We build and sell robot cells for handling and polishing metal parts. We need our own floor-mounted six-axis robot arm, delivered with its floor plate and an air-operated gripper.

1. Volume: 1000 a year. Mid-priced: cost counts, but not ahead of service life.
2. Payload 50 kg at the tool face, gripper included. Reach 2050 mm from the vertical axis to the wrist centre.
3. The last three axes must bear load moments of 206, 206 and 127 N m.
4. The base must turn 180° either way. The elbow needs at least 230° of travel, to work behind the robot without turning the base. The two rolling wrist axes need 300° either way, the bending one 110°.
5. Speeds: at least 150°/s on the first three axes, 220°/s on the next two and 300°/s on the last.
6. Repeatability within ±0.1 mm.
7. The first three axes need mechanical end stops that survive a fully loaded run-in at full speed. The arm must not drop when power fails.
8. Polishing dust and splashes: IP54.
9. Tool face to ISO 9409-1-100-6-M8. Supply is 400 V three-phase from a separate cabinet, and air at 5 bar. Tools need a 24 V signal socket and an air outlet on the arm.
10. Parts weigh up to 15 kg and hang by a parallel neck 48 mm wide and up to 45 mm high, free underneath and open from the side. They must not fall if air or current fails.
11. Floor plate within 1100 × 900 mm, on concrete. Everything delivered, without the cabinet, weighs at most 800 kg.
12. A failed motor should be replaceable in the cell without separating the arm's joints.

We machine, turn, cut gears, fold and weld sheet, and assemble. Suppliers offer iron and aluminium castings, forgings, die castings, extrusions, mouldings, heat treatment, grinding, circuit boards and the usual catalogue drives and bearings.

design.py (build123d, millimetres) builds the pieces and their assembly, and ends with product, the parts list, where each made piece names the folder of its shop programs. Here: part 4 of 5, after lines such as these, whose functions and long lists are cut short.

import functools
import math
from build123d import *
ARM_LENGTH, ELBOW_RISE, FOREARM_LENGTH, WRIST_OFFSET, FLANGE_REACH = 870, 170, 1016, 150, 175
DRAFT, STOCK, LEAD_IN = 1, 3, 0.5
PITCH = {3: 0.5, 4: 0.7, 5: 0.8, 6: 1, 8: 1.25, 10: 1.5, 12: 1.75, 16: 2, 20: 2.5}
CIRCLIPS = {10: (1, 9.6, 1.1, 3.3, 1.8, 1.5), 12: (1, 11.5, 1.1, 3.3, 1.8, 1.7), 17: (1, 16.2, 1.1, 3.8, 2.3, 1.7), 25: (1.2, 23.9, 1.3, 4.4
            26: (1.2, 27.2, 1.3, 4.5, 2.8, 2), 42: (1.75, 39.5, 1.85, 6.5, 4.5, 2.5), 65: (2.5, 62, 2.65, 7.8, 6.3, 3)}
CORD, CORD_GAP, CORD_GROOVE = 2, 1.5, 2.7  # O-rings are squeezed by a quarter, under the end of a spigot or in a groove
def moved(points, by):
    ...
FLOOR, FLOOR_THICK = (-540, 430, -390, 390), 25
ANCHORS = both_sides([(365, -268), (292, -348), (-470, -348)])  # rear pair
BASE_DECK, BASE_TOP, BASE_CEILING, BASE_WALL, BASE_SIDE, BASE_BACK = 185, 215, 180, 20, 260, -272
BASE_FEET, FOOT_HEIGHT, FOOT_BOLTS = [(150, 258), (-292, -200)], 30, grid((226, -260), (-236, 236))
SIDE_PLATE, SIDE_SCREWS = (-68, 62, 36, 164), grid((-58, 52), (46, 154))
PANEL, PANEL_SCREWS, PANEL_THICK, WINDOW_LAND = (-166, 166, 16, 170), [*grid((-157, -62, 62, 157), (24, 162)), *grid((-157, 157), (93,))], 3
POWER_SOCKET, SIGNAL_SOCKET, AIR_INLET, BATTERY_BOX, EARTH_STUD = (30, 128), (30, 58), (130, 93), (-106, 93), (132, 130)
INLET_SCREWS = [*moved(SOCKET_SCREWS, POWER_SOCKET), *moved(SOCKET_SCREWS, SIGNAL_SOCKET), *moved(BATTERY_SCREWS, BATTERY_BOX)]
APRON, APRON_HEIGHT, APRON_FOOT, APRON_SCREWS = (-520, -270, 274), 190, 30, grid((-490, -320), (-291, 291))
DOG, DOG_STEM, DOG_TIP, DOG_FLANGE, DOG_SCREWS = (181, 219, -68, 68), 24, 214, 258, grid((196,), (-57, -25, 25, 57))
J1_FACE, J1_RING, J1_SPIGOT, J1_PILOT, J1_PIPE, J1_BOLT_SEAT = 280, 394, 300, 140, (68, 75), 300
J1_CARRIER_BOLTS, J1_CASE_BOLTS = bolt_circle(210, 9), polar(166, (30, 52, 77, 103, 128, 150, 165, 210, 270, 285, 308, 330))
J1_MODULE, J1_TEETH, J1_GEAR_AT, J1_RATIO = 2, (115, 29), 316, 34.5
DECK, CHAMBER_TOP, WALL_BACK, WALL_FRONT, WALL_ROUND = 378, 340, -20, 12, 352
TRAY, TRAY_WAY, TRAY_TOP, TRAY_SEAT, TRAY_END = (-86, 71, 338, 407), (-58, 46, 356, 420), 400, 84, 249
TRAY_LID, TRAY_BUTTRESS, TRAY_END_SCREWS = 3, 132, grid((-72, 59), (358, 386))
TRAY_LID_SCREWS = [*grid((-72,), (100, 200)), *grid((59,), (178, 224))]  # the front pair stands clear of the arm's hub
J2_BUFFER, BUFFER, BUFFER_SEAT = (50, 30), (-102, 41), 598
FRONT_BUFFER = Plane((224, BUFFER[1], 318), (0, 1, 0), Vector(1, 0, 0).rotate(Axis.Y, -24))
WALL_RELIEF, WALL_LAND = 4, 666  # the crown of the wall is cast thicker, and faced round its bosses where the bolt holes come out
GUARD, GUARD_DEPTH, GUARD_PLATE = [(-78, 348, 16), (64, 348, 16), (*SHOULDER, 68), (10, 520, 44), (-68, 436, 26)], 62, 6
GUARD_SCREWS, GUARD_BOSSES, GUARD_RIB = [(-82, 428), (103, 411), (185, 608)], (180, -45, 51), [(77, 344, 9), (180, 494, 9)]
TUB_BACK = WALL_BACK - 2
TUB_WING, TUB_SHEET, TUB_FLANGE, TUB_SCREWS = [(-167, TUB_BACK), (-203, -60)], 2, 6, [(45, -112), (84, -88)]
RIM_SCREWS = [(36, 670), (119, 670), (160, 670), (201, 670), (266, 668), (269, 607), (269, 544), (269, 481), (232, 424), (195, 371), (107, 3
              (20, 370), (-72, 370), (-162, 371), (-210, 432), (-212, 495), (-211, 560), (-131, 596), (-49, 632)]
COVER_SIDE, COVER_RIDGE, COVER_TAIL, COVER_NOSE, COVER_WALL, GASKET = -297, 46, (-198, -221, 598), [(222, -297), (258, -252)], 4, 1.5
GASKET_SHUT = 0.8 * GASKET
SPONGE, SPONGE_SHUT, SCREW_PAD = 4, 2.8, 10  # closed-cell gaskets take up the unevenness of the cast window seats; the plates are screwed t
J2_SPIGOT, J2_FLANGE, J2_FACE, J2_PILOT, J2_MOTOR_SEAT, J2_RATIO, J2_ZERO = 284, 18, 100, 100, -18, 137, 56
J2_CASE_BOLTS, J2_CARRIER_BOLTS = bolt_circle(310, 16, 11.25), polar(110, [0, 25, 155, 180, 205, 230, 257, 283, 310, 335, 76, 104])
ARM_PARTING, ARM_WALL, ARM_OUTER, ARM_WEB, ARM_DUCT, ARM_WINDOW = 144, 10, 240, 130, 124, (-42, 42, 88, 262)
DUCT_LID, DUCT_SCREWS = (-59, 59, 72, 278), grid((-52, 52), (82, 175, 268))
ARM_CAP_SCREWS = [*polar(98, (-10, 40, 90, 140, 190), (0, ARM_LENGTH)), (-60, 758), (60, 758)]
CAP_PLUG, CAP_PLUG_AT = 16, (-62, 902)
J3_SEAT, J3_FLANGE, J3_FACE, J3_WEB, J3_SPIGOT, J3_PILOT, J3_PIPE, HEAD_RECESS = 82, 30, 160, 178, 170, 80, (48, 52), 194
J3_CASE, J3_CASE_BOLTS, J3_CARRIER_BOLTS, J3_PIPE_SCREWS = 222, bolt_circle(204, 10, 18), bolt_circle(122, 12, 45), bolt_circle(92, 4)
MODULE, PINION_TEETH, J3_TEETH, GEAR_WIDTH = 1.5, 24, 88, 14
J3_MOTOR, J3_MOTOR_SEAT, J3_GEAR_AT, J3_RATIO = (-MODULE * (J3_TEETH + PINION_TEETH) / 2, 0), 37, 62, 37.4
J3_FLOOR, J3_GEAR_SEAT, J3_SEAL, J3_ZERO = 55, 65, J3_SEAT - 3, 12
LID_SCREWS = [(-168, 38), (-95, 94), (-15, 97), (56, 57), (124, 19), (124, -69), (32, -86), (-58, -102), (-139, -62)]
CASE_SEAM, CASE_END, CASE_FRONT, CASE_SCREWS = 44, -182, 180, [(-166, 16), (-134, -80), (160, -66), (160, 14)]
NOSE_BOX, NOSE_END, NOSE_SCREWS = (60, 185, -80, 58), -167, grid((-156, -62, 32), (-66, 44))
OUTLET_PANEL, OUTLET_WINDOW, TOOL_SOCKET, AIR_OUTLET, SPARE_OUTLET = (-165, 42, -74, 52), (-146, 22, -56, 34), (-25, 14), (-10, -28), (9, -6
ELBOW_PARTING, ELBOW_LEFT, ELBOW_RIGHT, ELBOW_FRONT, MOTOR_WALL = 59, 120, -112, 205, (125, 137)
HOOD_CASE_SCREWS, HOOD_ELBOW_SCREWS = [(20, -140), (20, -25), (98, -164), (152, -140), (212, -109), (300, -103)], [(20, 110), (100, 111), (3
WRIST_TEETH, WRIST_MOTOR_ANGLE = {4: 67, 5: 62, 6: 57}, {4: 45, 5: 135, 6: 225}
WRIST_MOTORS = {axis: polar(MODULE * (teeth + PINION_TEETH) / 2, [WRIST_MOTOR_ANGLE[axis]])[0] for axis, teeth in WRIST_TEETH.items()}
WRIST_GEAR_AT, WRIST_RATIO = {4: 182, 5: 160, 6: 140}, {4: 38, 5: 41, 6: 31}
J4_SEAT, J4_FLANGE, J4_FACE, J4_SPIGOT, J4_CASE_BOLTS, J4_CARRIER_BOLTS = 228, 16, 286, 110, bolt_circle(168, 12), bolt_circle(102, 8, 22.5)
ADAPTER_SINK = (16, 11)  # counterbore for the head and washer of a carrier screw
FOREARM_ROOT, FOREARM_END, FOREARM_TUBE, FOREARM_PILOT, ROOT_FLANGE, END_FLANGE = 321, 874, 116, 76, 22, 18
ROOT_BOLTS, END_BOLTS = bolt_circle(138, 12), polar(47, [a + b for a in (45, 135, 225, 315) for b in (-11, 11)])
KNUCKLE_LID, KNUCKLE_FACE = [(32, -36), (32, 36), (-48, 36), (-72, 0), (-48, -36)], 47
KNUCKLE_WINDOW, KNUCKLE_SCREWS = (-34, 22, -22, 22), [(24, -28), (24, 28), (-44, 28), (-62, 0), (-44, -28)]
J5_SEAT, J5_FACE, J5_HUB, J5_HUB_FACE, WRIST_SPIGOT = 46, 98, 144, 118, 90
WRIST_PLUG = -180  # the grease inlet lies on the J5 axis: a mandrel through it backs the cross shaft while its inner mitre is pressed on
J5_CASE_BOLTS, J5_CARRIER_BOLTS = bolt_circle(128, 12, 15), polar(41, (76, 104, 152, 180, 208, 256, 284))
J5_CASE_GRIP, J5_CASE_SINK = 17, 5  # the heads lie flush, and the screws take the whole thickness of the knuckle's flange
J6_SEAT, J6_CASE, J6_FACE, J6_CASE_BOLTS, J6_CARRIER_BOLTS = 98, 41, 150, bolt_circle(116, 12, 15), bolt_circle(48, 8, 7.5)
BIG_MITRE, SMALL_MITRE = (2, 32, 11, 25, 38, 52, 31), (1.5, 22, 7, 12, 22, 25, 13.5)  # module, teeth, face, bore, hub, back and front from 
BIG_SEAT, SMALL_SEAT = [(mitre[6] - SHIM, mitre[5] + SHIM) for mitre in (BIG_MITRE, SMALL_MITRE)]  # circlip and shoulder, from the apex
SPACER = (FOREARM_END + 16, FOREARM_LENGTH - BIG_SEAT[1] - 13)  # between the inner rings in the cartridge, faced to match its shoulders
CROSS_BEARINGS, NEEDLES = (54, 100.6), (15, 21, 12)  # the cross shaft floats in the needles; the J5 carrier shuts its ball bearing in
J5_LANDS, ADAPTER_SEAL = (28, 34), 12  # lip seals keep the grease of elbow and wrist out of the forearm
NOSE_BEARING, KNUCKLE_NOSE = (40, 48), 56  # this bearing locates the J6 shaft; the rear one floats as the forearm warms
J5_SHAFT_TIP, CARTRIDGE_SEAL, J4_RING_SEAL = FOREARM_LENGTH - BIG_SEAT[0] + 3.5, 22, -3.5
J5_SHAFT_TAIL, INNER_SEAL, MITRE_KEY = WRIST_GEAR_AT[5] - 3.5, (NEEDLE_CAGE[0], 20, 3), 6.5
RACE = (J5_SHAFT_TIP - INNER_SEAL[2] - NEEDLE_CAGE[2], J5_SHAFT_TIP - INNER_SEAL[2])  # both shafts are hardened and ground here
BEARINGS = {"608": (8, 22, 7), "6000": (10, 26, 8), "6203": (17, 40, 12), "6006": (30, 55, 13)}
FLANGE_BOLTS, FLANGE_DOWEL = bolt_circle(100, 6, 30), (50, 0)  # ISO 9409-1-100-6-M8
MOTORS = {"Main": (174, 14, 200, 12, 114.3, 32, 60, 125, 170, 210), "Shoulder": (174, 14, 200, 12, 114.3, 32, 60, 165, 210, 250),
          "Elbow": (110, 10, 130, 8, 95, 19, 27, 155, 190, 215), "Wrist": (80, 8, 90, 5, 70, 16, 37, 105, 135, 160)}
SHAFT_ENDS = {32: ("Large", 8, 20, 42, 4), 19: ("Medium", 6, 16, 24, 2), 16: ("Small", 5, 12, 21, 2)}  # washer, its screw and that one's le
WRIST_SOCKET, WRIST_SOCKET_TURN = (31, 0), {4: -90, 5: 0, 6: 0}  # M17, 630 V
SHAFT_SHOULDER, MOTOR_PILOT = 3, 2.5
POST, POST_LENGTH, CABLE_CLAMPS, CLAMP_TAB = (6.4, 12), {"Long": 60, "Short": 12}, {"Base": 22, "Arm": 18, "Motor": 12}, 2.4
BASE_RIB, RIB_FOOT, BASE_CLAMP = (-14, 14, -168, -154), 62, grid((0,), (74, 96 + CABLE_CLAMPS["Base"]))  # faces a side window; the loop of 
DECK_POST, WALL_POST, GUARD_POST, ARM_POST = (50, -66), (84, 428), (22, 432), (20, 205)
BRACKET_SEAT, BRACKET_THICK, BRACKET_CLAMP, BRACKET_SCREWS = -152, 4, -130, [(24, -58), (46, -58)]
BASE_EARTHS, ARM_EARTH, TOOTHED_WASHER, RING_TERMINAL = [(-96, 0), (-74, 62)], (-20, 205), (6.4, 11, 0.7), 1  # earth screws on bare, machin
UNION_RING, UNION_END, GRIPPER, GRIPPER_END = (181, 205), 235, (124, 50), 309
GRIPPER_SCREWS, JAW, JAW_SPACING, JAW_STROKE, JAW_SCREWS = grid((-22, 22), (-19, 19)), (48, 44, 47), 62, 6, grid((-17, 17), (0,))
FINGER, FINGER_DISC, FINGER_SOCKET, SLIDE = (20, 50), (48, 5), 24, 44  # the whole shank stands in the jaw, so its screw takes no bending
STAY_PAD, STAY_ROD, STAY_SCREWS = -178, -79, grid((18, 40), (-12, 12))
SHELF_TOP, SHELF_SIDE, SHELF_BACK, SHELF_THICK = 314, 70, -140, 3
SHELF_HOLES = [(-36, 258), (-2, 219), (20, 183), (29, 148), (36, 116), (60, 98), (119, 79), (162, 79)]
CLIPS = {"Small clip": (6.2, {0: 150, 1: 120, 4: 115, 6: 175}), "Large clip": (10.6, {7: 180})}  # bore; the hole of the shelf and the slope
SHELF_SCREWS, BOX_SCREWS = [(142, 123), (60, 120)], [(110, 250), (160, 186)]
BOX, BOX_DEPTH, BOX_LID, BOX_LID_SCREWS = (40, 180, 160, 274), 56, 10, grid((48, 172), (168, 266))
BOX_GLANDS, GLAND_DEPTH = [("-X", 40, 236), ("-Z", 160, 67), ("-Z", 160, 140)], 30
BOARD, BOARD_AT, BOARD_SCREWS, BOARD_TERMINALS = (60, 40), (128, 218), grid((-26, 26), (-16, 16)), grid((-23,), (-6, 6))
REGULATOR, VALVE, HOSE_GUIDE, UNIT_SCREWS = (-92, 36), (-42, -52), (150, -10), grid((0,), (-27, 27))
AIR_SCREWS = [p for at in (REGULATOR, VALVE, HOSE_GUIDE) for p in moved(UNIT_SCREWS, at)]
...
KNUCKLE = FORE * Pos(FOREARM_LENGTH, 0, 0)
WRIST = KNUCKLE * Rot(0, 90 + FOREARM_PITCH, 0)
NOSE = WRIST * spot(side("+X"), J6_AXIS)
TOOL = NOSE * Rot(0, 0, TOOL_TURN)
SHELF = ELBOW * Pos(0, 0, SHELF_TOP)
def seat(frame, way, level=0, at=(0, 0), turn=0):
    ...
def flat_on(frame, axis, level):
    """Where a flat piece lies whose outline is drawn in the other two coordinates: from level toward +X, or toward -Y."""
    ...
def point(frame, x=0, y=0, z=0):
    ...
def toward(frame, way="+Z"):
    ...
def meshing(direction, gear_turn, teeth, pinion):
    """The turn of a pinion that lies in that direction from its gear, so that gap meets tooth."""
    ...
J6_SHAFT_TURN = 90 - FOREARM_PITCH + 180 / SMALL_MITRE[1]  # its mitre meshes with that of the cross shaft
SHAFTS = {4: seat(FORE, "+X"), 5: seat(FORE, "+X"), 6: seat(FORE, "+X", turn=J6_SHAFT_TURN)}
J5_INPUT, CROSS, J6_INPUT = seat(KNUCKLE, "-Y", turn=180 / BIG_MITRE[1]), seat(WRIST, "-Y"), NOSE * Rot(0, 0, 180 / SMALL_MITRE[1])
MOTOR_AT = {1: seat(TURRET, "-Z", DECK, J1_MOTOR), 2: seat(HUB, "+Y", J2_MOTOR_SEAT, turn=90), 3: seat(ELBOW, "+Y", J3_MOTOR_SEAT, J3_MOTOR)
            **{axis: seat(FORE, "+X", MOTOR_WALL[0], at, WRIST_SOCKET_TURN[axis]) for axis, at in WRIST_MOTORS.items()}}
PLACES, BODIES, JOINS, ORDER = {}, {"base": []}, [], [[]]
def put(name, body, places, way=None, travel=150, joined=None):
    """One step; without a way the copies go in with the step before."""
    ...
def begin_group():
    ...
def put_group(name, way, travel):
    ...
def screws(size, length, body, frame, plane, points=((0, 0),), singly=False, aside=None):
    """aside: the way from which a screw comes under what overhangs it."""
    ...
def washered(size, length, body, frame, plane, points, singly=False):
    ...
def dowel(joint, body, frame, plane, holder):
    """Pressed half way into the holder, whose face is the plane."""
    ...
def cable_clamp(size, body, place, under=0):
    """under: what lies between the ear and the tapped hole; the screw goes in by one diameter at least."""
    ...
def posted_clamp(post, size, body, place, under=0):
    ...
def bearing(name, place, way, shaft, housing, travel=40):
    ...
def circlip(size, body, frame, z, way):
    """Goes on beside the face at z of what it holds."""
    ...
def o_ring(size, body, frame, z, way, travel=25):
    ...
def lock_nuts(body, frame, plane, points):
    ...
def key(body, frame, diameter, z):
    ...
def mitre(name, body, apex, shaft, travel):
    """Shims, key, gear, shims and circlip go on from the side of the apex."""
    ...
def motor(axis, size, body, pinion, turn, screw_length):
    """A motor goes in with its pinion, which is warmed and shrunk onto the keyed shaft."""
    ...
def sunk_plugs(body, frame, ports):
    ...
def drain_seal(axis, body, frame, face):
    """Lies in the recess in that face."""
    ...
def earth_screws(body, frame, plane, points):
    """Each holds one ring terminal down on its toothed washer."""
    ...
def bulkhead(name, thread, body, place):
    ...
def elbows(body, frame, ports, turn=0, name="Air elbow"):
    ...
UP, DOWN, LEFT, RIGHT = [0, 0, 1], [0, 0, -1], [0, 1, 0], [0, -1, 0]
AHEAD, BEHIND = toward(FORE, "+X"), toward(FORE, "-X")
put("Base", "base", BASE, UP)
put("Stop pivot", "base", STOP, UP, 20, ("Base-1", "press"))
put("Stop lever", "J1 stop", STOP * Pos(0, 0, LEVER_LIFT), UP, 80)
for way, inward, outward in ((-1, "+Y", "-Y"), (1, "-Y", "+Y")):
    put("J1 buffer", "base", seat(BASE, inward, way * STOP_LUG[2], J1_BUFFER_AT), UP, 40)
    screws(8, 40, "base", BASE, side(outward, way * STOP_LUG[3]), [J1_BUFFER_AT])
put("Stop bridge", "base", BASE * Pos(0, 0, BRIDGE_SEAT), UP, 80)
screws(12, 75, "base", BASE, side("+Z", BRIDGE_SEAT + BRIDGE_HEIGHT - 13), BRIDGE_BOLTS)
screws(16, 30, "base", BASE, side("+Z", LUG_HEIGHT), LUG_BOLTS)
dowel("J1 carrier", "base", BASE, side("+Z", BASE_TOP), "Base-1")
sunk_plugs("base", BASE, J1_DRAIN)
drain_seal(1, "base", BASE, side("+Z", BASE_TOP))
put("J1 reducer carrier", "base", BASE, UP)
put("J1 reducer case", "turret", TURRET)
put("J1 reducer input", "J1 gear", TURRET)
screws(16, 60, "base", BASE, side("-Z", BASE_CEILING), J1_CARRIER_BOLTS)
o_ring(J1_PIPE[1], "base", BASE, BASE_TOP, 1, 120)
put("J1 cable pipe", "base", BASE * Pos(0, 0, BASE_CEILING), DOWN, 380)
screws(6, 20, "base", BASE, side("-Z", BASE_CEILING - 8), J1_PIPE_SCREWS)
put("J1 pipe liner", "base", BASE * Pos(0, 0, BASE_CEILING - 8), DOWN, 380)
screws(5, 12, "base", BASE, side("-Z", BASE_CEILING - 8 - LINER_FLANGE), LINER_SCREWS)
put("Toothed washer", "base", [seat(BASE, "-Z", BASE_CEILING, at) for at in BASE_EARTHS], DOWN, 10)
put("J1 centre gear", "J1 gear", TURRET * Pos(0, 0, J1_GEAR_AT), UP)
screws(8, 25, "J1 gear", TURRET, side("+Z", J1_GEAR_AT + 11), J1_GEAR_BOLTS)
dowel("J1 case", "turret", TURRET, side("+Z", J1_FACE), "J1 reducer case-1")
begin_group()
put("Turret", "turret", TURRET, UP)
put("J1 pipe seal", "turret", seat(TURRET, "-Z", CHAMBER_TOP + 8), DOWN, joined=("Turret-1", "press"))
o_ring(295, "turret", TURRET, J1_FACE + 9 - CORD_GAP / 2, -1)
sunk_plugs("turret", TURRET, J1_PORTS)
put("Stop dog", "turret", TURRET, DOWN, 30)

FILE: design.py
screws(12, 40, "turret", TURRET, side("-Z", DOG_FLANGE), DOG_SCREWS)
put_group("turret", UP, 120)
screws(12, 40, "turret", TURRET, side("+Z", J1_BOLT_SEAT), J1_CASE_BOLTS)
for pad in (seat(TURRET, "+Z", BUFFER_SEAT, BUFFER), TURRET * FRONT_BUFFER.location):
    put("J2 buffer", "turret", pad, toward(pad), 30)
put("Grease plug", "turret", [seat(TURRET, "-Y", WALL_BACK - WALL_RELIEF, at) for at in WALL_PLUGS], RIGHT, 20)
motor(1, "Main", "turret", "J1 pinion", meshing(120, 0, *J1_TEETH), 30)

# J2 and lower arm
put("Tub seal", "turret", TURRET, RIGHT, 260, ("Turret-1", "glue"))
begin_group()
put("Tub flange", "turret", TURRET * RIM.location, UP)
put("Tub floor", "turret", TURRET, LEFT, joined=("Tub flange-1", "weld"))
put("Tub roof", "turret", TURRET, LEFT, joined=("Tub flange-1", "weld"))
WING = Vector(*TUB_WING[1]) - Vector(*TUB_WING[0])
put("Tub wing", "turret", TURRET * Plane((*TUB_WING[0], 0), WING, WING.cross(Vector(UP))).offset(0.1).location, LEFT, joined=("Tub roof-1", "weld"))
for at, slope, wall in zip(LUG_SCREWS, LUG_SLOPES, ("Tub floor-1", "Tub roof-1", "Tub roof-1")):
    put("Tub lug", "turret", seat(TURRET, "-Y", TUB_BACK, at, slope), LEFT, 20, (wall, "weld"))
JOINS.append(["Tub floor-1", "Tub roof-1", "weld"])
put_group("tub", RIGHT, 260)
screws(6, 12, "turret", TURRET, side("+Z", DECK + TUB_SHEET), TUB_SCREWS, aside=RIGHT)
screws(6, 16, "turret", TURRET, side("-Y", TUB_BACK - 4), LUG_SCREWS)
put("Tray seal", "turret", TURRET, LEFT, 240, ("Turret-1", "glue"))
put("Tray lid", "turret", TURRET * Pos(0, 0, TRAY_TOP + GASKET_SHUT), LEFT, 200)
screws(5, 12, "turret", TURRET, side("+Z", TRAY_TOP + GASKET_SHUT + TRAY_LID), TRAY_LID_SCREWS)
dowel("J2 case", "turret", HUB, side("+Y", WALL_FRONT), "Turret-1")
o_ring(280, "turret", seat(HUB, "+Y"), WALL_FRONT - 10 + CORD_GAP / 2, 1)
put("J2 reducer case", "turret", HUB, LEFT, 260)
put("J2 reducer carrier", "lower arm", ARM)
screws(12, 40, "turret", HUB, side("+Y", WALL_FRONT + J2_FLANGE), J2_CASE_BOLTS)
motor(2, "Shoulder", "turret", "J2 reducer input", 0, 30)
dowel("J2 carrier", "lower arm", ARM, side("+Y", J2_FACE), "J2 reducer carrier-1")
begin_group()
put("Lower arm", "lower arm", ARM, LEFT)
sunk_plugs("lower arm", ARM, J2_DRAIN + J3_DRAIN)
drain_seal(2, "lower arm", ARM, side("-Y", J2_FACE))
drain_seal(3, "lower arm", ARM_HEAD, side("-Y", J3_FACE))
put_group("lower arm", LEFT, 260)
screws(16, 55, "lower arm", ARM, side("+Y", ARM_WEB), J2_CARRIER_BOLTS)
put("Toothed washer", "lower arm", seat(ARM, "+Y", 100, ARM_EARTH), LEFT, 10)
dowel("J3 carrier", "lower arm", ARM_HEAD, side("-Y", J3_FACE), "Lower arm-1")

# J3 and elbow
begin_group()
put("Elbow housing", "elbow", ELBOW, UP)
put("J3 pipe seal", "elbow", seat(ELBOW, "+Y", J3_FLOOR - 8), LEFT, joined=("Elbow housing-1", "press"))
put("Grease plug", "elbow", seat(ELBOW, "+Y", ELBOW_LEFT, ELBOW_PLUG), LEFT, 20)
sunk_plugs("elbow", ELBOW, ELBOW_PORTS)
for pad in (ELBOW * spot(plane, BUFFER_HOLE[0]) for plane in BUFFER_SEATS):
    put("J3 buffer", "elbow", pad, toward(pad), 30)
dowel("J3 case", "elbow", ELBOW, side("+Y", J3_SEAT), "Elbow housing-1")
begin_group()
put("J3 reducer case", "elbow", ELBOW, LEFT)
put("J3 reducer carrier", "lower arm", ARM_HEAD)
put("J3 reducer input", "J3 gear", seat(ELBOW, "+Y"))
put("J3 centre gear", "J3 gear", seat(ELBOW, "+Y", J3_GEAR_AT), RIGHT, 30, ("J3 reducer input-1", "press"))
circlip(J3_GEAR_SEAT, "J3 gear", seat(ELBOW, "+Y"), J3_GEAR_AT, -1)
o_ring(J3_PIPE[1], "lower arm", seat(ARM_HEAD, "+Y"), J3_FACE, 1)
o_ring(166, "elbow", seat(ELBOW, "+Y"), J3_SEAL, -1, 40)
put_group("J3 reducer", LEFT, 80)
screws(10, 50, "elbow", ELBOW, side("+Y", J3_SEAT + J3_FLANGE), J3_CASE_BOLTS)
put_group("elbow", RIGHT, 60)
screws(12, 40, "lower arm", ARM_HEAD, side("+Y", J3_WEB), J3_CARRIER_BOLTS)
put("J3 cable pipe", "lower arm", seat(ARM_HEAD, "-Y", J3_WEB), LEFT, 200)
screws(5, 12, "lower arm", ARM_HEAD, side("+Y", J3_WEB + 5), J3_PIPE_SCREWS)
put("Pipe liner", "lower arm", PLACES["J3 cable pipe"][0], LEFT, 200, ("J3 cable pipe-1", "press"))
motor(3, "Elbow", "elbow", "J3 pinion", meshing(180, 0, J3_TEETH, PINION_TEETH), 25)
dowel("J4 case", "elbow", FORE, side("+X", (ELBOW_FRONT + J4_SEAT) / 2), "Elbow housing-1")

# J4, forearm and its shafts
begin_group()
put("J4 reducer case", "elbow", FORE, AHEAD)
put("J4 reducer carrier", "forearm", FORE)
put("J4 reducer input", "J4 gear", SHAFTS[4])
o_ring(60, "forearm", SHAFTS[4], J4_FACE + 5 - CORD_GAP / 2, 1)
dowel("J4 carrier", "forearm", FORE, side("+X", J4_FACE), "J4 reducer carrier-1")
begin_group()
put("Forearm adapter", "forearm", seat(FORE, "+X", J4_FACE), AHEAD)
sunk_plugs("forearm", seat(FORE, "+X", J4_FACE), J4_DRAIN)
drain_seal(4, "forearm", FORE, side("-X", J4_FACE))
put_group("adapter", AHEAD, 150)

washered(8, 40, "forearm", FORE, side("+X", FOREARM_ROOT - ADAPTER_SINK[1]), J4_CARRIER_BOLTS)
put("Adapter seal", "forearm", seat(FORE, "-X", J4_FACE + ADAPTER_SEAL + 7), AHEAD, 40, ("Forearm adapter-1", "press"))
bearing("6006", seat(FORE, "+X", FOREARM_ROOT - 8), AHEAD, ("J5 shaft", "J5 drive shaft-1"), ("forearm", "Forearm adapter-1"))
put("J5 drive shaft", "J5 shaft", SHAFTS[5], AHEAD, 200)
dowel("root", "forearm", FORE, side("+X", FOREARM_ROOT), "Forearm adapter-1")
put("Forearm", "forearm", seat(FORE, "+X", FOREARM_ROOT, turn=-90), AHEAD, 700)
washered(8, 40, "forearm", FORE, side("+X", FOREARM_ROOT + ROOT_FLANGE), ROOT_BOLTS)
dowel("neck", "forearm", FORE, side("+X", FOREARM_END), "Forearm-1")
begin_group()
put("Bearing cartridge", "forearm", seat(FORE, "+X", FOREARM_END), AHEAD)
bearing("6006", seat(FORE, "-X", SPACER[0]), BEHIND, ("J5 shaft", "J5 drive shaft-1"), ("forearm", "Bearing cartridge-1"))
put("Cartridge seal", "forearm", seat(FORE, "+X", FOREARM_END - 5.5), BEHIND, 20, ("Bearing cartridge-1", "press"))
put("Bearing spacer", "J5 shaft", seat(FORE, "+X", SPACER[0]), AHEAD, 90)
bearing("6006", seat(FORE, "+X", SPACER[1]), AHEAD, ("J5 shaft", "J5 drive shaft-1"), ("forearm", "Bearing cartridge-1"))
o_ring(66, "forearm", SHAFTS[4], FOREARM_END + CARTRIDGE_SEAL, 1, 90)
put_group("cartridge", AHEAD, 140)
mitre("Large", "J5 shaft", SHAFTS[5] * Pos(0, 0, FOREARM_LENGTH) * Rot(180, 0, 0), "J5 drive shaft-1", 40)
put("Needle cage", "J5 shaft", SHAFTS[5] * Pos(0, 0, RACE[0]), AHEAD, 20)
o_ring(106, "elbow", SHAFTS[4], J4_SEAT - 11 + CORD_GAP / 2, -1, 70)
put("J4 mounting ring", "elbow", seat(FORE, "+X", ELBOW_FRONT), BEHIND)
o_ring(106, "elbow", SHAFTS[4], ELBOW_FRONT + J4_RING_SEAL, -1, 50)
put("J4 gear", "J4 gear", SHAFTS[4] * Pos(0, 0, WRIST_GEAR_AT[4]), BEHIND, 60, ("J4 reducer input-1", "press"))
circlip(42, "J4 gear", SHAFTS[4], WRIST_GEAR_AT[4], -1)
key("J5 shaft", SHAFTS[5], BIG_MITRE[3], WRIST_GEAR_AT[5] + GEAR_WIDTH / 2)
put("J5 gear", "J5 shaft", SHAFTS[5] * Pos(0, 0, WRIST_GEAR_AT[5]), BEHIND, 30, ("J5 drive shaft-1", "press"))
circlip(BIG_MITRE[3], "J5 shaft", SHAFTS[5], WRIST_GEAR_AT[5], -1)
put("J6 drive shaft", "J6 shaft", SHAFTS[6], AHEAD, 900)
for mouth in (seat(FORE, "-X", J5_SHAFT_TAIL + INNER_SEAL[2]), seat(FORE, "+X", J5_SHAFT_TIP - INNER_SEAL[2])):
    put("Inner shaft seal", "J5 shaft", mouth, toward(mouth), 90, ("J5 drive shaft-1", "press"))
key("J6 shaft", SHAFTS[6], SMALL_MITRE[3], WRIST_GEAR_AT[6] + GEAR_WIDTH / 2)
put("J6 gear", "J6 shaft", SHAFTS[6] * Pos(0, 0, WRIST_GEAR_AT[6]), BEHIND, 40, ("J6 drive shaft-1", "press"))
circlip(SMALL_MITRE[3], "J6 shaft", SHAFTS[6], WRIST_GEAR_AT[6], -1)
mitre("Small", "J6 shaft", SHAFTS[6] * Pos(0, 0, FOREARM_LENGTH) * Rot(180, 0, 0), "J6 drive shaft-1", 90)
circlip(10, "J6 shaft", SHAFTS[6], FOREARM_LENGTH + NOSE_BEARING[0] - CIRCLIPS[10][0], 1)
bearing("608", seat(FORE, "-X", MOTOR_WALL[1] - 1), BEHIND, ("J6 shaft", "J6 drive shaft-1"), ("elbow", "Elbow housing-1"))
put_group("forearm", AHEAD, 100)
screws(6, 55, "elbow", FORE, side("+X", J4_SEAT + J4_FLANGE), J4_CASE_BOLTS)
for number, name in zip(WRIST_TEETH, ("Long pinion", "Middle pinion", "Short pinion")):
    motor(number, "Wrist", "elbow", name, meshing(WRIST_MOTOR_ANGLE[number], J6_SHAFT_TURN * (number == 6), WRIST_TEETH[number], PINION_TEETH), 20)

# J5 and J6
begin_group()
put("Knuckle", "forearm", KNUCKLE, AHEAD)
sunk_plugs("forearm", KNUCKLE, J5_DRAIN)
dowel("J5 case", "forearm", KNUCKLE, side("-Y", -J5_SEAT), "Knuckle-1")
o_ring(86, "forearm", J5_INPUT, J5_SEAT - 6 + CORD_GAP / 2, 1)
begin_group()
put("J5 reducer case", "forearm", KNUCKLE, RIGHT)
put("J5 reducer carrier", "wrist", WRIST)
put("J5 reducer input", "J5 input", J5_INPUT)
put("Needle bearing", "J5 input", J5_INPUT * Pos(0, 0, CROSS_BEARINGS[0]), RIGHT, 60, ("J5 reducer input-1", "press"))
mitre("Large", "J5 input", J5_INPUT, "J5 reducer input-1", 40)
put_group("J5 reducer", RIGHT, 40)
screws(5, 30, "forearm", KNUCKLE, side("-Y", -J5_SEAT - J5_CASE_GRIP), J5_CASE_BOLTS)
dowel("J5 carrier", "wrist", WRIST, side("-Y", -J5_FACE), "J5 reducer carrier-1")
begin_group()
put("Wrist body", "wrist", WRIST, RIGHT)
sunk_plugs("wrist", WRIST, J6_PORTS)
o_ring(52, "wrist", CROSS, J5_FACE + 4 - CORD_GAP / 2, -1, 40)
o_ring(86, "wrist", NOSE, J6_SEAT - 19 + CORD_GAP / 2, 1)
dowel("J6 case", "wrist", NOSE, side("+Z", J6_SEAT), "Wrist body-1")
begin_group()
put("Cross shaft", "cross shaft", CROSS, LEFT)
bearing("6203", CROSS * Pos(0, 0, CROSS_BEARINGS[1]), RIGHT, ("cross shaft", "Cross shaft-1"), ("wrist", "Wrist body-1"))
circlip(17, "cross shaft", CROSS, CROSS_BEARINGS[1] + BEARINGS["6203"][2], 1)
mitre("Small", "cross shaft", CROSS * Pos(0, 0, WRIST_OFFSET) * Rot(180, 0, 0), "Cross shaft-1", 30)
put_group("cross shaft", LEFT, 90)
begin_group()
put("J6 reducer case", "wrist", NOSE, DOWN)
put("J6 reducer carrier", "flange", TOOL)
put("J6 reducer input", "J6 input", J6_INPUT)
bearing("6203", NOSE * Pos(0, 0, 40), UP, ("J6 input", "J6 reducer input-1"), ("wrist", "Wrist body-1"), 50)
mitre("Small", "J6 input", J6_INPUT, "J6 reducer input-1", 30)
put_group("J6 reducer", DOWN, 100)
screws(5, 50, "wrist", NOSE, side("+Z", J6_SEAT + J6_CASE), J6_CASE_BOLTS)
put_group("wrist body", RIGHT, 110)
washered(10, 25, "wrist", WRIST, side("-Y", -J5_FACE - 9), J5_CARRIER_BOLTS)
mitre("Small", "cross shaft", CROSS, "Cross shaft-1", 90)
put("Grease plug", "wrist", seat(WRIST, "-Y", WRIST_PLUG), RIGHT, 20)
put_group("wrist", AHEAD, 210)
washered(8, 35, "forearm", FORE, side("-X", FOREARM_END - END_FLANGE), END_BOLTS, singly=True)
bearing("6000", seat(KNUCKLE, "+X", NOSE_BEARING[0]), AHEAD, ("J6 shaft", "J6 drive shaft-1"), ("forearm", "Knuckle-1"))
circlip(10, "J6 shaft", SHAFTS[6], FOREARM_LENGTH + NOSE_BEARING[1], 1)
circlip(26, "forearm", seat(KNUCKLE, "+X"), NOSE_BEARING[1], 1)
put("Sealing cap", "forearm", seat(KNUCKLE, "+X", KNUCKLE_NOSE - 4), AHEAD, 20, ("Knuckle-1", "press"))
put("Knuckle gasket", "forearm", flat_on(KNUCKLE, "Y", KNUCKLE_FACE + GASKET), LEFT, 30)
put("Knuckle lid", "forearm", flat_on(KNUCKLE, "Y", KNUCKLE_FACE + GASKET_SHUT + 3), LEFT, 30)
screws(5, 12, "forearm", KNUCKLE, side("+Y", KNUCKLE_FACE + GASKET_SHUT + 3), KNUCKLE_SCREWS)
dowel("J6 carrier", "flange", TOOL, side("+Z", J6_FACE), "J6 reducer carrier-1")
begin_group()
put("Tool flange", "flange", TOOL * Pos(0, 0, J6_FACE), DOWN)
sunk_plugs("flange", TOOL * Pos(0, 0, J6_FACE), J6_DRAIN)
drain_seal(6, "flange", TOOL, side("-Z", J6_FACE))
put_group("tool flange", DOWN, 30)
screws(8, 25, "flange", TOOL, side("+Z", J6_FACE + 9), J6_CARRIER_BOLTS)

# What the harness runs through goes on first. The harness is drawn in from the base, complete with its plugs and inserts
begin_group()
put("Guard plate", "turret", flat_on(TURRET, "Y", TRAY_END + GUARD_PLATE), LEFT)
put("Edge guard", "turret", seat(HUB, "+Y", TRAY_END), RIGHT, 20, ("Guard plate-1", "press"))
put("Hub dust ring", "turret", seat(HUB, "-Y", TRAY_END), RIGHT, 20, ("Guard plate-1", "glue"))
put_group("guard plate", LEFT, 30)
screws(6, 16, "turret", TURRET, side("+Y", TRAY_END + GUARD_PLATE), TRAY_END_SCREWS)
dowel("elbow case", "elbow", ELBOW, side("-Y", CASE_SEAM), "Elbow housing-1")
put("Elbow case", "elbow", ELBOW, RIGHT, 260)
screws(6, 35, "elbow", ELBOW, side("+Y", J3_SEAT + STOCK - 16), CASE_SCREWS, singly=True)
ORDER[-1].append({"put": [], "in_place": "poured"})
put("Seam sealer", "elbow", ELBOW, joined=("Elbow case-1", "glue"))

# The clamps are closed round the laid harness, through the open windows; then come the panels and the covers
put("Base cable clamp", "base", seat(BASE, "-Y", BASE_RIB[2], BASE_CLAMP[0]), toward(BASE, "-Y"), 10)
screws(6, 12, "base", BASE, side("-Y", BASE_RIB[2] - CLAMP_TAB), BASE_CLAMP)
earth_screws("base", BASE, side("-Z", BASE_CEILING), BASE_EARTHS)
posted_clamp("Short", "Motor", "turret", seat(TURRET, "+Z", DECK + TUB_SHEET, DECK_POST, 90), TUB_SHEET)
posted_clamp("Short", "Motor", "turret", seat(TURRET, "-Y", WALL_BACK, WALL_POST, 25))
posted_clamp("Short", "Arm", "turret", seat(TURRET, "+Y", TRAY_END + GUARD_PLATE, GUARD_POST, 115))
earth_screws("lower arm", ARM, side("+Y", 100), [ARM_EARTH])
posted_clamp("Long", "Arm", "lower arm", seat(ARM, "+Y", 100, ARM_POST, 90))
put("Clamp bracket", "elbow", ELBOW, RIGHT, 70)
screws(6, 16, "elbow", ELBOW, side("-Y", BRACKET_SEAT - BRACKET_THICK), BRACKET_SCREWS)
cable_clamp("Arm", "elbow", seat(ELBOW, "+X", -clamp_eye("Arm")[1], (BRACKET_CLAMP, -clamp_eye("Arm")[0])))
PANEL_BACK = BASE_BACK - SPONGE_SHUT
OUTLETS, INLETS, EARTH_FACE = CASE_FRONT + GASKET_SHUT + PANEL_THICK, PANEL_BACK - PANEL_THICK, PANEL_BACK + TOOTHED_WASHER[2] + 5.2
put("Outlet gasket", "elbow", flat_on(ELBOW, "X", CASE_FRONT), AHEAD, 30)
begin_group()
put("Outlet panel", "elbow", flat_on(ELBOW, "X", OUTLETS - PANEL_THICK), AHEAD)
bulkhead("Tool socket", 20, "elbow", seat(ELBOW, "+X", OUTLETS, TOOL_SOCKET))
bulkhead("Air bulkhead", 14, "elbow", seat(ELBOW, "+X", OUTLETS, AIR_OUTLET))
bulkhead("Blanking plug", 14, "elbow", seat(ELBOW, "+X", OUTLETS, SPARE_OUTLET))
put_group("outlet panel", AHEAD, 30)
screws(5, 12, "elbow", ELBOW, side("+X", OUTLETS), NOSE_SCREWS)
put("Panel gasket", "base", flat_on(BASE, "X", BASE_BACK - SPONGE), toward(BASE, "-X"), 30)
begin_group()
put("Connector panel", "base", flat_on(BASE, "X", INLETS), UP)
put("Cabinet socket", "base", [seat(BASE, "-X", INLETS, at) for at in (POWER_SOCKET, SIGNAL_SOCKET)], toward(BASE, "-X"), 30)
put("Battery box", "base", seat(BASE, "-X", INLETS, BATTERY_BOX), toward(BASE, "-X"), 30)
screws(4, 14, "base", BASE, side("-X", INLETS - 5), INLET_SCREWS)
lock_nuts("base", BASE, side("+X", PANEL_BACK), INLET_SCREWS)
screws(6, 20, "base", BASE, side("-X", INLETS), [EARTH_STUD])
put("Toothed washer", "base", seat(BASE, "+X", PANEL_BACK, EARTH_STUD), toward(BASE, "+X"), 20)
for level in (PANEL_BACK + TOOTHED_WASHER[2], EARTH_FACE + RING_TERMINAL):
    put("Earth nut", "base", seat(BASE, "+X", level, EARTH_STUD), toward(BASE, "+X"), 20)
bulkhead("Air bulkhead", 14, "base", seat(BASE, "-X", INLETS, AIR_INLET))
put_group("connector panel", toward(BASE, "-X"), 60)
screws(6, 16, "base", BASE, side("-X", INLETS), PANEL_SCREWS)
for facing, under, level in (("-Y", -BASE_SIDE, -BASE_SIDE - SPONGE_SHUT), ("+Y", BASE_SIDE + SPONGE, BASE_SIDE + SPONGE_SHUT + 6)):
    put("Side gasket", "base", flat_on(BASE, "Y", under), toward(BASE, facing), 30)
    put("Side plate", "base", flat_on(BASE, "Y", level), toward(BASE, facing), 30)
    screws(6, 20, "base", BASE, side(facing, math.copysign(BASE_SIDE + SPONGE_SHUT + 6, level)), SIDE_SCREWS)
for seal, cover, thick, holes in (("Duct gasket", "Duct lid", 1.5, DUCT_SCREWS), ("Cap gasket", "Arm cap", 2, ARM_CAP_SCREWS)):
    put(seal, "lower arm", flat_on(ARM, "Y", ARM_OUTER + GASKET), LEFT, 30)
    put(cover, "lower arm", flat_on(ARM, "Y", ARM_OUTER + GASKET_SHUT + thick), LEFT, 30)
    screws(5, 12, "lower arm", ARM, side("+Y", ARM_OUTER + GASKET_SHUT + thick), holes)
put("Hole plug", "lower arm", seat(ARM, "+Y", ARM_OUTER + GASKET_SHUT + 2, CAP_PLUG_AT), LEFT, 10, ("Arm cap-1", "press"))
put("Cable guard", "turret", TURRET * Pos(0, TRAY_END + GUARD_PLATE, 0), LEFT, 80)
screws(6, 55, "turret", TURRET, side("+Y", TRAY_END + GUARD_PLATE + GUARD_DEPTH - 14), GUARD_SCREWS)
for seal, cover, link, rim, thick, holes in (("Shoulder gasket", "Shoulder cover", "turret", TURRET * RIM.location, COVER_WALL, on_rim(RIM_SCREWS)),
                                               ("Hood gasket", "Motor hood", "elbow", ELBOW * HOOD.location, COVER_WALL, HOOD_CASE_SCREWS + HOOD_ELBOW_SCREWS),
                                               ("Lid gasket", "Elbow lid", "elbow", flat_on(ELBOW, "Y", CASE_END), 2, LID_SCREWS)):
    put(seal, link, rim, toward(rim), 220)
    put(cover, link, rim * Pos(0, 0, GASKET_SHUT), toward(rim), 220)
    screws(5, 12, link, rim, side("+Z", GASKET_SHUT + thick), holes)

put("Floor plate", "base", BASE * Pos(0, 0, -FLOOR_THICK), DOWN, 50)
for pair, facing in ((FOOT_BOLTS[:2], "+X"), (FOOT_BOLTS[2:], "-X")):
    screws(20, 50, "base", BASE, side("+Z", FOOT_HEIGHT), pair, aside=toward(BASE, facing))
put("Floor anchor", "base", [BASE * Pos(*at) for at in ANCHORS], UP, 40)
put("Apron", "base", BASE, toward(BASE, "-X"), 120)
screws(6, 12, "base", BASE, side("+Z", 2), APRON_SCREWS)
put("Dowel pin", "flange", seat(TOOL, "+Z", FLANGE_REACH - 10, FLANGE_DOWEL), DOWN, 30, ("Tool flange-1", "press"))
begin_group()
put("Stay block", "wrist", WRIST, RIGHT)
put("Stay rod", "wrist", seat(NOSE, "+Z", 50, (0, STAY_ROD)), DOWN, 30)
screws(6, 20, "wrist", NOSE, side("-Z", 42), [(0, STAY_ROD)])
put_group("stay", RIGHT, 1)
screws(5, 20, "wrist", WRIST, side("-Y", STAY_PAD - 14), STAY_SCREWS)
put("Air union rotor", "flange", TOOL, DOWN, 50)
put("Air union ring", "wrist", NOSE)
screws(8, 55, "flange", TOOL, side("+Z", UNION_END - 17), FLANGE_BOLTS)
put("Gripper", "flange", TOOL, DOWN, 30)
JAWS = {"far jaw": TOOL * Pos(JAW_SPACING / 2, 0), "near jaw": TOOL * Rot(0, 0, 180) * Pos(JAW_SPACING / 2, 0)}
for link, place in JAWS.items():
    put(f"{link.capitalize()} slide", link, place)
screws(6, 70, "flange", TOOL, side("+Z", GRIPPER_END - 14), GRIPPER_SCREWS)
for link, place in JAWS.items():
    put("Jaw", link, place * Pos(0, 0, GRIPPER_END + 2), DOWN, 30)
    screws(6, 50, link, place, side("+Z", GRIPPER_END + JAW[2] - 5), JAW_SCREWS)
    put("Finger", link, place * Pos(0, 0, GRIPPER_END + 2 + JAW[2]), DOWN, 30)
    screws(6, 90, link, place, side("+Z", GRIPPER_END + 2 + JAW[2] + FINGER[1] + FINGER_DISC[1]))
for link, frame, spares in (("wrist", NOSE, RING_SPARES), ("flange", TOOL, ROTOR_SPARES)):
    elbows(link, frame, spares, name="Port plug")
elbows("wrist", NOSE, RING_PORTS, 180)
elbows("flange", TOOL, ROTOR_PORTS + GRIPPER_PORTS, name="Small air elbow")
put("Equipment shelf", "elbow", ELBOW, UP, 40)
screws(8, 12, "elbow", ELBOW, side("-Y", BOX_BACK), SHELF_SCREWS)
for name, (_, slopes) in CLIPS.items():
    put(name, "elbow", [seat(ELBOW, "-Y", BOX_BACK, SHELF_HOLES[hole], slope) for hole, slope in slopes.items()], RIGHT, 30, ("Equipment shelf-1", "press"))
put("Junction box", "elbow", ELBOW, RIGHT, 80)

screws(5, 16, "elbow", ELBOW, side("-Y", BOX_BACK - 3), BOX_SCREWS)
for port in GLANDS:
    put("Cable gland", "elbow", ELBOW * port.location, toward(ELBOW * port.location), 12)
put("Valve board", "elbow", seat(ELBOW, "-Y", BOX_BACK - 12, BOARD_AT), RIGHT, 60)
screws(3, 8, "elbow", ELBOW, side("-Y", BOX_BACK - 13.6), moved(BOARD_SCREWS, BOARD_AT))
put("Regulator", "elbow", SHELF * Pos(*REGULATOR), toward(SHELF), 30)
put("Regulator knob", "elbow", SHELF * Pos(*REGULATOR))
put("Gripper valve", "elbow", SHELF * Pos(*VALVE), toward(SHELF), 30)
put("Hose guide", "elbow", SHELF * Pos(*HOSE_GUIDE), toward(SHELF), 30)
screws(4, 14, "elbow", SHELF, side("+Z", 5), AIR_SCREWS)
lock_nuts("elbow", SHELF, side("-Z", -SHELF_THICK), AIR_SCREWS)
elbows("elbow", SHELF * Pos(*REGULATOR), REGULATOR_PORTS)
elbows("elbow", SHELF * Pos(*VALVE), VALVE_PORTS)
put("Hose clamp", "forearm", [seat(FORE, "-Y", -CLAMP_SEAT, (x, 0)) for x in CLAMP_STATIONS], RIGHT, 30)
screws(5, 16, "forearm", FORE, side("-Y", -CLAMP_SEAT - 6), [(x + along, 0) for x in CLAMP_STATIONS for along in CLAMP_SCREWS])
put("Junction box lid", "elbow", ELBOW, RIGHT, 30)
screws(4, 12, "elbow", ELBOW, side("-Y", BOX_BACK - BOX_DEPTH - 5), BOX_LID_SCREWS)

# ---- Wiring
# All rails come from the cabinet, which also holds the fuses, the brake relays and the stop circuit that cuts the amplifiers.
# Power socket: 400 V three-phase from the six-axis amplifier; stall and peak current: J1 12 and 28 A, J2 16 and 30 A, J3 6 and 12 A, J4 to J6 3 and 6.5 A; 90 V, 0.4 A to each brake.
# J1 to J3 have 40 A contacts, the rest 16 A. At their rated torque J1 and J2 take 12 and 14 A through 4 mm2 cores, and the peaks last half a second.
# Signal socket: 5 V, 0.2 A and a serial pair for each encoder; 24 V, 0.2 A outputs and inputs for the tool. Battery box: 6 V encoder back-up.
# Each motor has its own earth core. The body's earth goes to a screw in the base, with a strap on to the panel; the lower arm has one of its own. Every screen has a contact at both ends.
# The inserts are crimped on the bench and clip into their sockets while the panel is held off; the bundles let it come out by 120.
# The battery feeds the signal socket, and from there a pair inside each encoder cable.
# J1 to J3 are fed by fine-stranded single cores, the wrist and the brakes by thin-jacketed PTFE cables, all loose and greased in a braid. The clamps are closed at mid-travel.
# J3 twists them 130 degrees each way over the 317 that they lie on its axis: 410 degrees a metre, where the encoder cables bear 430, the wrist motors' 450 and single cores over 800.
# Air: base coupling, elbow coupling, regulator, 5/2 valve, both passages of the union, gripper. The valve's coil opens the jaws: without current they grip,
# and without air the gripper's own spring keeps the flanged pins in the workpiece.
def end(copy, by, frame, at=(0, 0, 0), out="+Z", **more):
    return {"on": copy, "by": by, "at": point(frame, *at), "out": toward(frame, out), **more}


def hold(frame, at, along, **means):
    return {**means, "at": point(frame, *at), "along": toward(frame, along)}


def led(frame, *points):
    return [point(frame, *p) for p in points]


def push_in(number, name="Air elbow"):
    return end(f"{name}-{number}", "fitting", PLACES[name][number - 1], (18, 0, 10), "+X")


def hose(start, finish, d=6):
    return {"kind": f"PU hose {d}x{d - 2}", "d": d, "from": start, "to": finish}


def valve_cable(start, finish):
    return {"kind": "2x0.5 grey cable", "d": 6.2, "from": start, "to": finish, "cores": [[net, str(k), str(k), colour, 0.1] for k, (net, colour) in enumerate(TOOL_CORES[:2], 1)]}


def gland(number):
    return hold(ELBOW * GLANDS[number - 1].location, (0, 0, 9), "+Z", by=f"Cable gland-{number}")


def clip(number):
    return hold(PLACES["Small clip"][number - 1], (0, 0, 2 + CLIPS["Small clip"][0] / 2), "+X", by=f"Small clip-{number}")


def clamped(size, number=1):
    name = f"{size} cable clamp"
    return hold(PLACES[name][number - 1], (0, *clamp_eye(size)), "+X", by=f"{name}-{number}", after=f"{name}-{number}")


def service_loop(reach, z):
    """The turn inside the base that takes up the twist of J1."""
    return [(0.6 * reach, -150, (z + 96) / 2), (reach, -60, z), (reach, 40, z), (0.45 * reach, 0.8 * reach, z), (-10, 0.6 * reach, z + 10)]


def braided(*via):
    return {"via": list(via), "cover": "braid"}


def earth_ring(number, way):
    return end(f"Toothed washer-{number}", "ring M6", PLACES["Toothed washer"][number - 1], (0, 0, TOOTHED_WASHER[2]), way, row=toward(PLACES["Toothed washer"][number - 1]))


def motor_plugs(axis):
    """Power, brake and earth plug into the motor's metal body."""
    at, brake, encoder = MOTOR_AT[axis], f"J{axis} motor brake-1", f"J{axis} motor encoder-1"
    marked, (back, cap) = {"keyed": "axis number on the sleeve", "row": toward(at, "+Y")}, list(MOTORS.values())[min(axis, 4) - 1][8:]
    if axis < 3:
        way = 1 if axis == 1 else -1
        plugs = end(brake, "M23 8", at, (102, 18 * way, 26 - back), amps=30, **marked), end(brake, "M12 8", at, (102, -18 * way, 26 - back), **marked)
    elif axis == 3:
        plugs = end(brake, "M17 7", at * Rot(0, 0, 45), (53.5, 0, 20 - back), "+X", exit=toward(at), amps=14, keyed=marked["keyed"]), end(encoder, "Micro-Fit 2x4", at, (32, 0, 15 - cap), "+X", **marked)
    else:
        plugs = (end(brake, "M17 7", at, (*WRIST_SOCKET, -back - 10), "-Z", exit=toward(FORE, (0, -0.5, -1)), amps=14, **marked),
                 end(encoder, "Micro-Fit 2x4", at, (0, 0, -cap), "-Z", **marked))
    return dict(zip((f"m{axis}", f"e{axis}"), plugs))


def motor_cores(axis, nets, first=1):
    return [[f"J{axis} {net}", str(7 * axis - 7 + k), str(k), *core] for k, (net, *core) in enumerate(nets, first)]


def phases(amps):
    return [("U", "brown", amps), ("V", "black", amps), ("W", "grey", amps), ("PE", "green-yellow", 0)]


def power_wires(axis, section, amps):
    return [[net, f"power.{pin}", f"m{axis}.{contact}", f"{section} mm2 PTFE flex 600 V {colour}", load] for net, pin, contact, colour, load in motor_cores(axis, phases(amps))]


def power_cable(axis, section, diameter, nets, first=1):
    return {"kind": f"{len(nets)}x{section} PTFE 600 V robot cable", "d": diameter, "from": "power", "to": f"m{axis}", "cores": motor_cores(axis, nets, first)}


def encoder_cable(axis):
    nets = zip(("5V", "0V", "REQ", "XREQ", "6V", "0VB", "drain"), ("red", "black", "white", "green", "pink", "grey", "screen"), (0.2, 0.2, 0.02, 0.02, 0.01, 0.01, 0))
    return {"kind": "6x0.14 screened robot cable", "d": 4.2, "from": "signal", "to": f"e{axis}", "cores": motor_cores(axis, nets)}


BRAKE_CORES = [("BK+", "red", 0.4), ("BK-", "blue", 0.4)]
TOOL_CORES = list(zip(("RO1", "0V", "24V", "RO2", "RI1", "RI2", "XHBK", "PE", "tool screen"), ("brown", "blue", "red", "white", "grey", "pink", "violet", "green-yellow", "screen")))
HOSE_COIL = [(285 + turn / 9, -114 * math.sin(math.radians(turn)), 114 * math.cos(math.radians(turn)) - 5) for turn in range(90, 721, 45)]
HARNESSES = [
    {"name": "Robot", "after": "Seam sealer-1",
     "ends": {**{name: end("Connector panel-1", f"heavy-duty {pins}", BASE, (INLETS + 8, *at), "+X", drawn=f"Cabinet socket-{k}", amps=amps, keyed="coding pins")
                 for k, (name, at, pins, amps) in enumerate((("power", POWER_SOCKET, 48, 40), ("signal", SIGNAL_SOCKET, 60, 10)), 1)},
              "battery": end("Battery box-1", "Micro-Fit 2x6", BASE, (INLETS, *BATTERY_BOX), "+X"),
              "base earth": earth_ring(1, "-X"), "arm earth": earth_ring(3, "+Y"),
              "air in": end("Air bulkhead-2", "fitting", BASE, (PANEL_BACK + 8, *AIR_INLET), "+X"),
              "air out": end("Air bulkhead-1", "fitting", ELBOW, (OUTLETS - 11, *AIR_OUTLET), "-X"),
              "tool": end("Outlet panel-1", "M17 9", ELBOW, (OUTLETS - 11, *TOOL_SOCKET), "-X", drawn="Tool socket-1", fitted_in_place=True),
              **{name: plug for axis in MOTOR_AT for name, plug in motor_plugs(axis).items()}},
     "holds": {"base": clamped("Base"), "J1": clamped("Motor", 1), "J2": clamped("Motor", 2), "guard": clamped("Arm", 1), "arm": clamped("Arm", 2), "elbow": clamped("Arm", 3),
               "wrist": hold(ELBOW, (-60, -75, 88), (-0.35, 0.85, 0.3))},
     "runs": [braided("power", 480, *led(BASE, (-190, 40, 125), (-110, 0, 115), (-125, -80, 105), (-90, -165, 100)), "base"),
              braided("signal", 480, *led(BASE, (-190, 40, 55), (-110, 0, 50), (-125, -80, 60), (-90, -165, 80)), "base"),
              ["air in", 560, *led(BASE, (-170, 130, 85), (-80, 50, 60), (-90, -80, 50), (-70, -165, 80)), "base"],
              ["battery", 185, "signal"], ["base earth", 330, *led(BASE, (-135, 5, 152), (-150, 70, 145), (-170, 115, 115), (-205, 75, 110)), "power"],
              braided("base", 955, *led(BASE, *service_loop(140, 62)), *led(TURRET, (5, -15, 160), (8, -10, 340), (20, -22, 395)), "J1"),
              braided("base", 935, *led(BASE, *service_loop(125, 86)), *led(TURRET, (16, 8, 160), (16, 8, 340), (14, -14, 398), (36, -40, 426)), "J2"),
              braided("J1", 112, "m1"), ["J1", 102, "e1"], braided("J2", 155, "m2"), ["J2", 150, "e2"],
              braided("base", 1265, *led(BASE, *service_loop(155, 38)), *led(TURRET, (-14, 0, 160), (-14, -4, 335), (-12, 40, 386), (-8, 130, 376), (-8, 235, 372), (-6, 277, 402)), "guard",
                      460, *led(TURRET, (50, 290, 500), (120, 286, 548), (148, 245, 570)), *led(ARM, (0, 198, 45), (0, 180, 120)), "arm",
                      1045, *led(ARM, (0, 205, 330), (0, 165, 520), (0, 175, 640), (0, 215, 760), (0, 222, 830), (0, 175, ARM_LENGTH), (0, 50, ARM_LENGTH)), "elbow"),
              ["arm", 155, *led(ARM, (-10, 150, 150)), "arm earth"],
              braided("elbow", 195, *led(ELBOW, (0, -166, 25), (-20, -145, 68), (-45, -110, 82)), "wrist"),
              braided("elbow", 345, *led(ELBOW, (30, -166, 5), (70, -125, -10), (50, -55, -50), (5, -50, -62)), "m3"), ["elbow", 68, "e3"],
              ["elbow", 340, *led(ELBOW, (30, -168, 12), (62, -120, 25), (50, -50, 20), (100, -20, 14)), "tool"],
              ["elbow", 355, *led(ELBOW, (35, -168, 2), (75, -125, 0), (55, -45, -15), (100, -8, -28)), "air out"],
              ["elbow", 290, *led(ELBOW, (-8, -168, 30), (-45, -145, 80), (-92, -100, 100), (-98, -58, 120)), "e6"],
              *(["wrist", length, plug] for plug, length in (("m4", 165), ("m5", 135), ("m6", 70), ("e4", 215), ("e5", 155)))],
     "wires": [["PE", "power.43", "base earth.1", "4 mm2 green-yellow"], ["PE", "power.44", "arm earth.1", "1.5 mm2 PTFE flex green-yellow"],
               *(wire for axis, size in enumerate([(4, 12), (4, 14), (1.5, 6)], 1) for wire in power_wires(axis, *size)),
               *([f"J{axis} {net}", f"battery.{axis + 6 * row}", f"signal.{7 * axis - 2 + row}", f"AWG26 {colour}", 0.01] for row, (net, colour) in enumerate((("6V", "red"), ("0VB", "black"))) for axis in MOTOR_AT)],
     "cables": [*(power_cable(axis, 0.5, 4, phases(3)) for axis in WRIST_MOTORS),
                *(power_cable(axis, 0.25, 3, BRAKE_CORES, 5) for axis in MOTOR_AT),
                *map(encoder_cable, MOTOR_AT),
                {"kind": "8x0.14 screened robot cable", "d": 4.2, "from": "signal", "to": "tool", "cores": [[net, str(42 + k), str(k), colour, 0.2] for k, (net, colour) in enumerate(TOOL_CORES, 1)]},
                hose("air in", "air out")]},
    {"name": "Earth strap", "after": "Seam sealer-1",
     "ends": {"base": earth_ring(2, "-X"), "panel": end("Earth nut-1", "ring M6", BASE, (EARTH_FACE, *EARTH_STUD), "-Y", row=toward(BASE, "+X"))},
     "runs": [["base", 350, *led(BASE, (-112, 66, 155), (-120, 130, 145), (-185, 150, 148), (-215, 95, 150), (-250, 85, 140)), "panel"]],
     "wires": [["PE", "base.1", "panel.1", "4 mm2 green-yellow"]]},

    {"name": "Tool cable", "after": "Hose guide-1",
     "ends": {"plug": end("Tool socket-1", "lead", ELBOW, (OUTLETS + 34, *TOOL_SOCKET), "+X"), "board": {"board": "Valve board-1", "ref": "J1"},
              "earth": end("Junction box-1", "screw", ELBOW, (BOX_GLANDS[2][2], BOX_BACK - 3, 188), "-Y")},
     "holds": {"edge": hold(PLACES["Large clip"][0], (0, 0, 2 + CLIPS["Large clip"][0] / 2), "+X", by="Large clip-1"), "gland": gland(2)},
     "runs": [["plug", 295, *led(ELBOW, (285, -50, 35), (290, -105, 70), (230, -122, 82)), "edge", 150, *led(ELBOW, (90, -138, 92)), "gland", 82, "board"],
              ["edge", 190, *led(ELBOW, (122, -128, 84), (116, -146, 100), (140, -145, 130), (140, -145, 170)), "earth"]],
     "cables": [valve_cable("plug", "board"), {"kind": "1x0.75 black cable", "d": 4.2, "from": "plug", "to": "earth", "cores": [["PE", "8", "1", "green-yellow", 0]]}]},
    {"name": "Valve cable", "after": "Hose guide-1",
     "ends": {"board": {"board": "Valve board-1", "ref": "J2"}, "coil": end("Gripper valve-1", "lead", SHELF * Pos(*VALVE), (-58, 0, 12), "-X")},
     "holds": {"gland": gland(1), "edge": clip(1)},
     "runs": [["board", 69, "gland", 78, "edge", 240, *led(ELBOW, (-120, -112, 292), (-158, -85, 312), (-140, -55, 327)), "coil"]],
     "cables": [valve_cable("board", "coil")]},
    {"name": "Air supply",
     "ends": {"outlet": end("Air bulkhead-1", "fitting", ELBOW, (OUTLETS + 26, *AIR_OUTLET), "+X"), "regulator": push_in(3)},
     "holds": {"low": clip(4), "middle": clip(3), "high": clip(2)},
     "runs": [["outlet", 370, *led(ELBOW, (280, -35, -5), (292, -100, 52), (200, -126, 66)), "low", 96, "middle", 113, "high",
               380, *led(ELBOW, (-26, -133, 270), (-10, -120, 322), (20, -70, 322), (22, 10, 322), (-10, 60, 340)), "regulator"]],
     "cables": [hose("outlet", "regulator")]},
    {"name": "Valve air", "ends": {"regulator": push_in(4), "valve": push_in(5)}, "runs": [["regulator", 52, "valve"]], "cables": [hose("regulator", "valve")]},
    {"name": "Gripper air",
     "ends": {"open": push_in(6), "shut": push_in(7), "ring 1": push_in(1), "ring 2": push_in(2)},
     "holds": {"guide": hold(SHELF * Pos(*HOSE_GUIDE), (-36, 0, 24), "+X", by="Hose guide-1"),
               **{f"clamp {k}": hold(place * Rot(0, 0, slant), (0, 0, 24), "+X", by=f"Hose clamp-{k}") for k, (place, slant) in enumerate(zip(PLACES["Hose clamp"], CLAMP_SLANTS), 1)}},
     "runs": [["open", 140, "guide"], ["shut", 135, "guide"],
              {"via": ["guide", 1780, *led(FORE, (250, -25, 150), (290, -80, 95), *HOSE_COIL, (378, -62, 45)), "clamp 1", 362, *led(FORE, (600, -88, -62)), "clamp 2"], "cover": "bonded"},
              *(["clamp 2", 615 + x, *led(FORE, (815, -72, 50), (865 + x / 2, -30, 92), (930 + x, 45, 65), (990 + x, 68, -20), (1008 + x, 10, -100)), f"ring {k}"] for k, x in ((1, 0), (2, 16)))],
     "cables": [hose("open", "ring 1"), hose("shut", "ring 2")]},
    *({"name": f"Jaw air {k}", "ends": {"union": push_in(k, "Small air elbow"), "gripper": push_in(2 + k, "Small air elbow")}, "cables": [hose("union", "gripper", 4)],
       "runs": [["union", length, *led(TOOL, bow), "gripper"]]} for k, length, bow in ((1, 130, (-85, 45, 278)), (2, 160, (-90, 36, 296)))),
]

# ---- What is bought
YELLOW, DARK = "#f2c91e paint", "#4a4a4c paint"
SERVO = {axis: f"AC servo motor J{axis}, {kw} kW {torque} N m {rpm} rpm, with spring brake and absolute encoder"
         for axis, (kw, torque, rpm) in enumerate([(4.5, 22, 4000), (5.5, 30, 4000), (3, 11, 4000)] + [(1, 3.2, 4500)] * 3, 1)}
REDUCER = {1: "hollow cycloidal reducer 34.5:1, 2500 N m", 2: "cycloidal reducer 137:1, 3100 N m", 3: "hollow cycloidal reducer 37.4:1, 1100 N m",
           4: "hollow cycloidal reducer 38:1, 400 N m", 5: "compact cycloidal reducer 41:1, 250 N m, with drilled input shaft", 6: "cycloidal reducer 31:1, 170 N m"}
UNION, HAND = "rotary air union, two passages, ISO 9409-1-100", "parallel gripper with air cylinder, rack synchronised, 6 mm a jaw, 900 N, grip-keeping type (300 N without air)"
AIR_REGULATOR = "air pressure regulator with gauge, 0.5 MPa"


def copies(name, part):
    return [place * part for place in PLACES[name]]


def made(folder, material, finish):
    return {"folder": folder, "material": material, "finish": finish}


def thread(size, z0, z1, pitch=None, male=True, frame=Pos()):
    return {"male": male, "d": size, "pitch": pitch or PITCH[size], "from": point(frame, z=z0), "to": point(frame, z=z1)}


def shaft_thread(size):
    end, (screw, length) = SHAFT_SHOULDER + MOTORS[size][6] - 0.5, SHAFT_ENDS[MOTORS[size][5]][1:3]
    return thread(screw, end, end - length, male=False)


def unit(name, finish, grams, maker=None, threads=(), **more):
    tapped = [thread(cut["d"], 0, -cut["depth"], male=False, frame=spot(cut["plane"], p)) for cut in (maker.cuts if maker else ()) if cut["kind"] == "tap" for p in cut["points"]]
    return {"bought": name, "finish": finish, "grams": grams, "threads": [*tapped, *threads], **more}


def hinge(name, on, moves, frame, way="+Z", limits=None, pose=0):
    return {"name": name, "type": "hinge", "on": on, "moves": moves, "at": point(frame), "axis": toward(frame, way), **({"range": [v - pose for v in limits]} if limits else {})}


def reduction(axis, follower, ratio):
    return {"follows": follower, "drive": f"J{axis}", "ratio": ratio, "between": [f"J{axis} reducer input-1", f"J{axis} reducer carrier-1"], "unit": True}


def gearing(follower, driver, ratio, *gears):
    return {"follows": follower, "drive": driver, "ratio": ratio, "between": list(gears)}


def servo(axis, rated, peak, speed, **more):
    return {"joint": f"J{axis}", "by": [f"J{axis} motor stator-1", f"J{axis} motor rotor-1"], "rated": rated, "peak": peak, "speed": speed, "brake": True, **more}


if __name__ == "__main__":
    assembly = Compound(children=[
        *copies("Floor plate", make_floor_plate()),  # Floor plate
        *copies("Base", make_base()),  # Base
        *copies("Side plate", make_side_plate()),  # Side plate
        *copies("Connector panel", make_connector_panel()),  # Connector panel
        *copies("Apron", make_apron()),  # Apron
        *copies("Stop bridge", make_stop_bridge()),  # Stop bridge
        *copies("J1 cable pipe", make_j1_pipe()),  # J1 cable pipe
        *copies("J1 centre gear", make_j1_gear()),  # J1 centre gear
        *copies("J1 pinion", make_j1_pinion()),  # J1 pinion
        *copies("Turret", make_turret()),  # Turret
        *copies("Tray lid", make_tray_lid()),  # Tray lid
        *copies("Guard plate", make_guard_plate()),  # Guard plate
        *copies("Cable guard", make_cable_guard()),  # Cable guard
        *copies("Tub floor", make_tub_floor()),  # Tub floor
        *copies("Tub roof", make_tub_roof()),  # Tub roof
        *copies("Tub wing", make_tub_wing()),  # Tub wing
        *copies("Tub flange", make_tub_flange()),  # Tub flange
        *copies("Tub lug", make_tub_lug()),  # Tub lug
        *copies("Shoulder gasket", make_shoulder_gasket()),  # Shoulder gasket
        *copies("Shoulder cover", make_shoulder_cover()),  # Shoulder cover
        *copies("Lower arm", make_lower_arm()),  # Lower arm
        *copies("Duct lid", make_duct_lid()),  # Duct lid
        *copies("Arm cap", make_arm_cap()),  # Arm cap
        *copies("J3 cable pipe", make_j3_pipe()),  # J3 cable pipe
        *copies("J3 centre gear", make_j3_gear()),  # J3 centre gear
        *copies("J4 gear", make_j4_gear()),  # J4 gear
        *copies("J5 gear", make_j5_gear()),  # J5 gear
        *copies("J6 gear", make_j6_gear()),  # J6 gear
        *copies("Long pinion", make_long_pinion()),  # Long pinion
        *copies("Middle pinion", make_middle_pinion()),  # Middle pinion
        *copies("Short pinion", make_short_pinion()),  # Short pinion
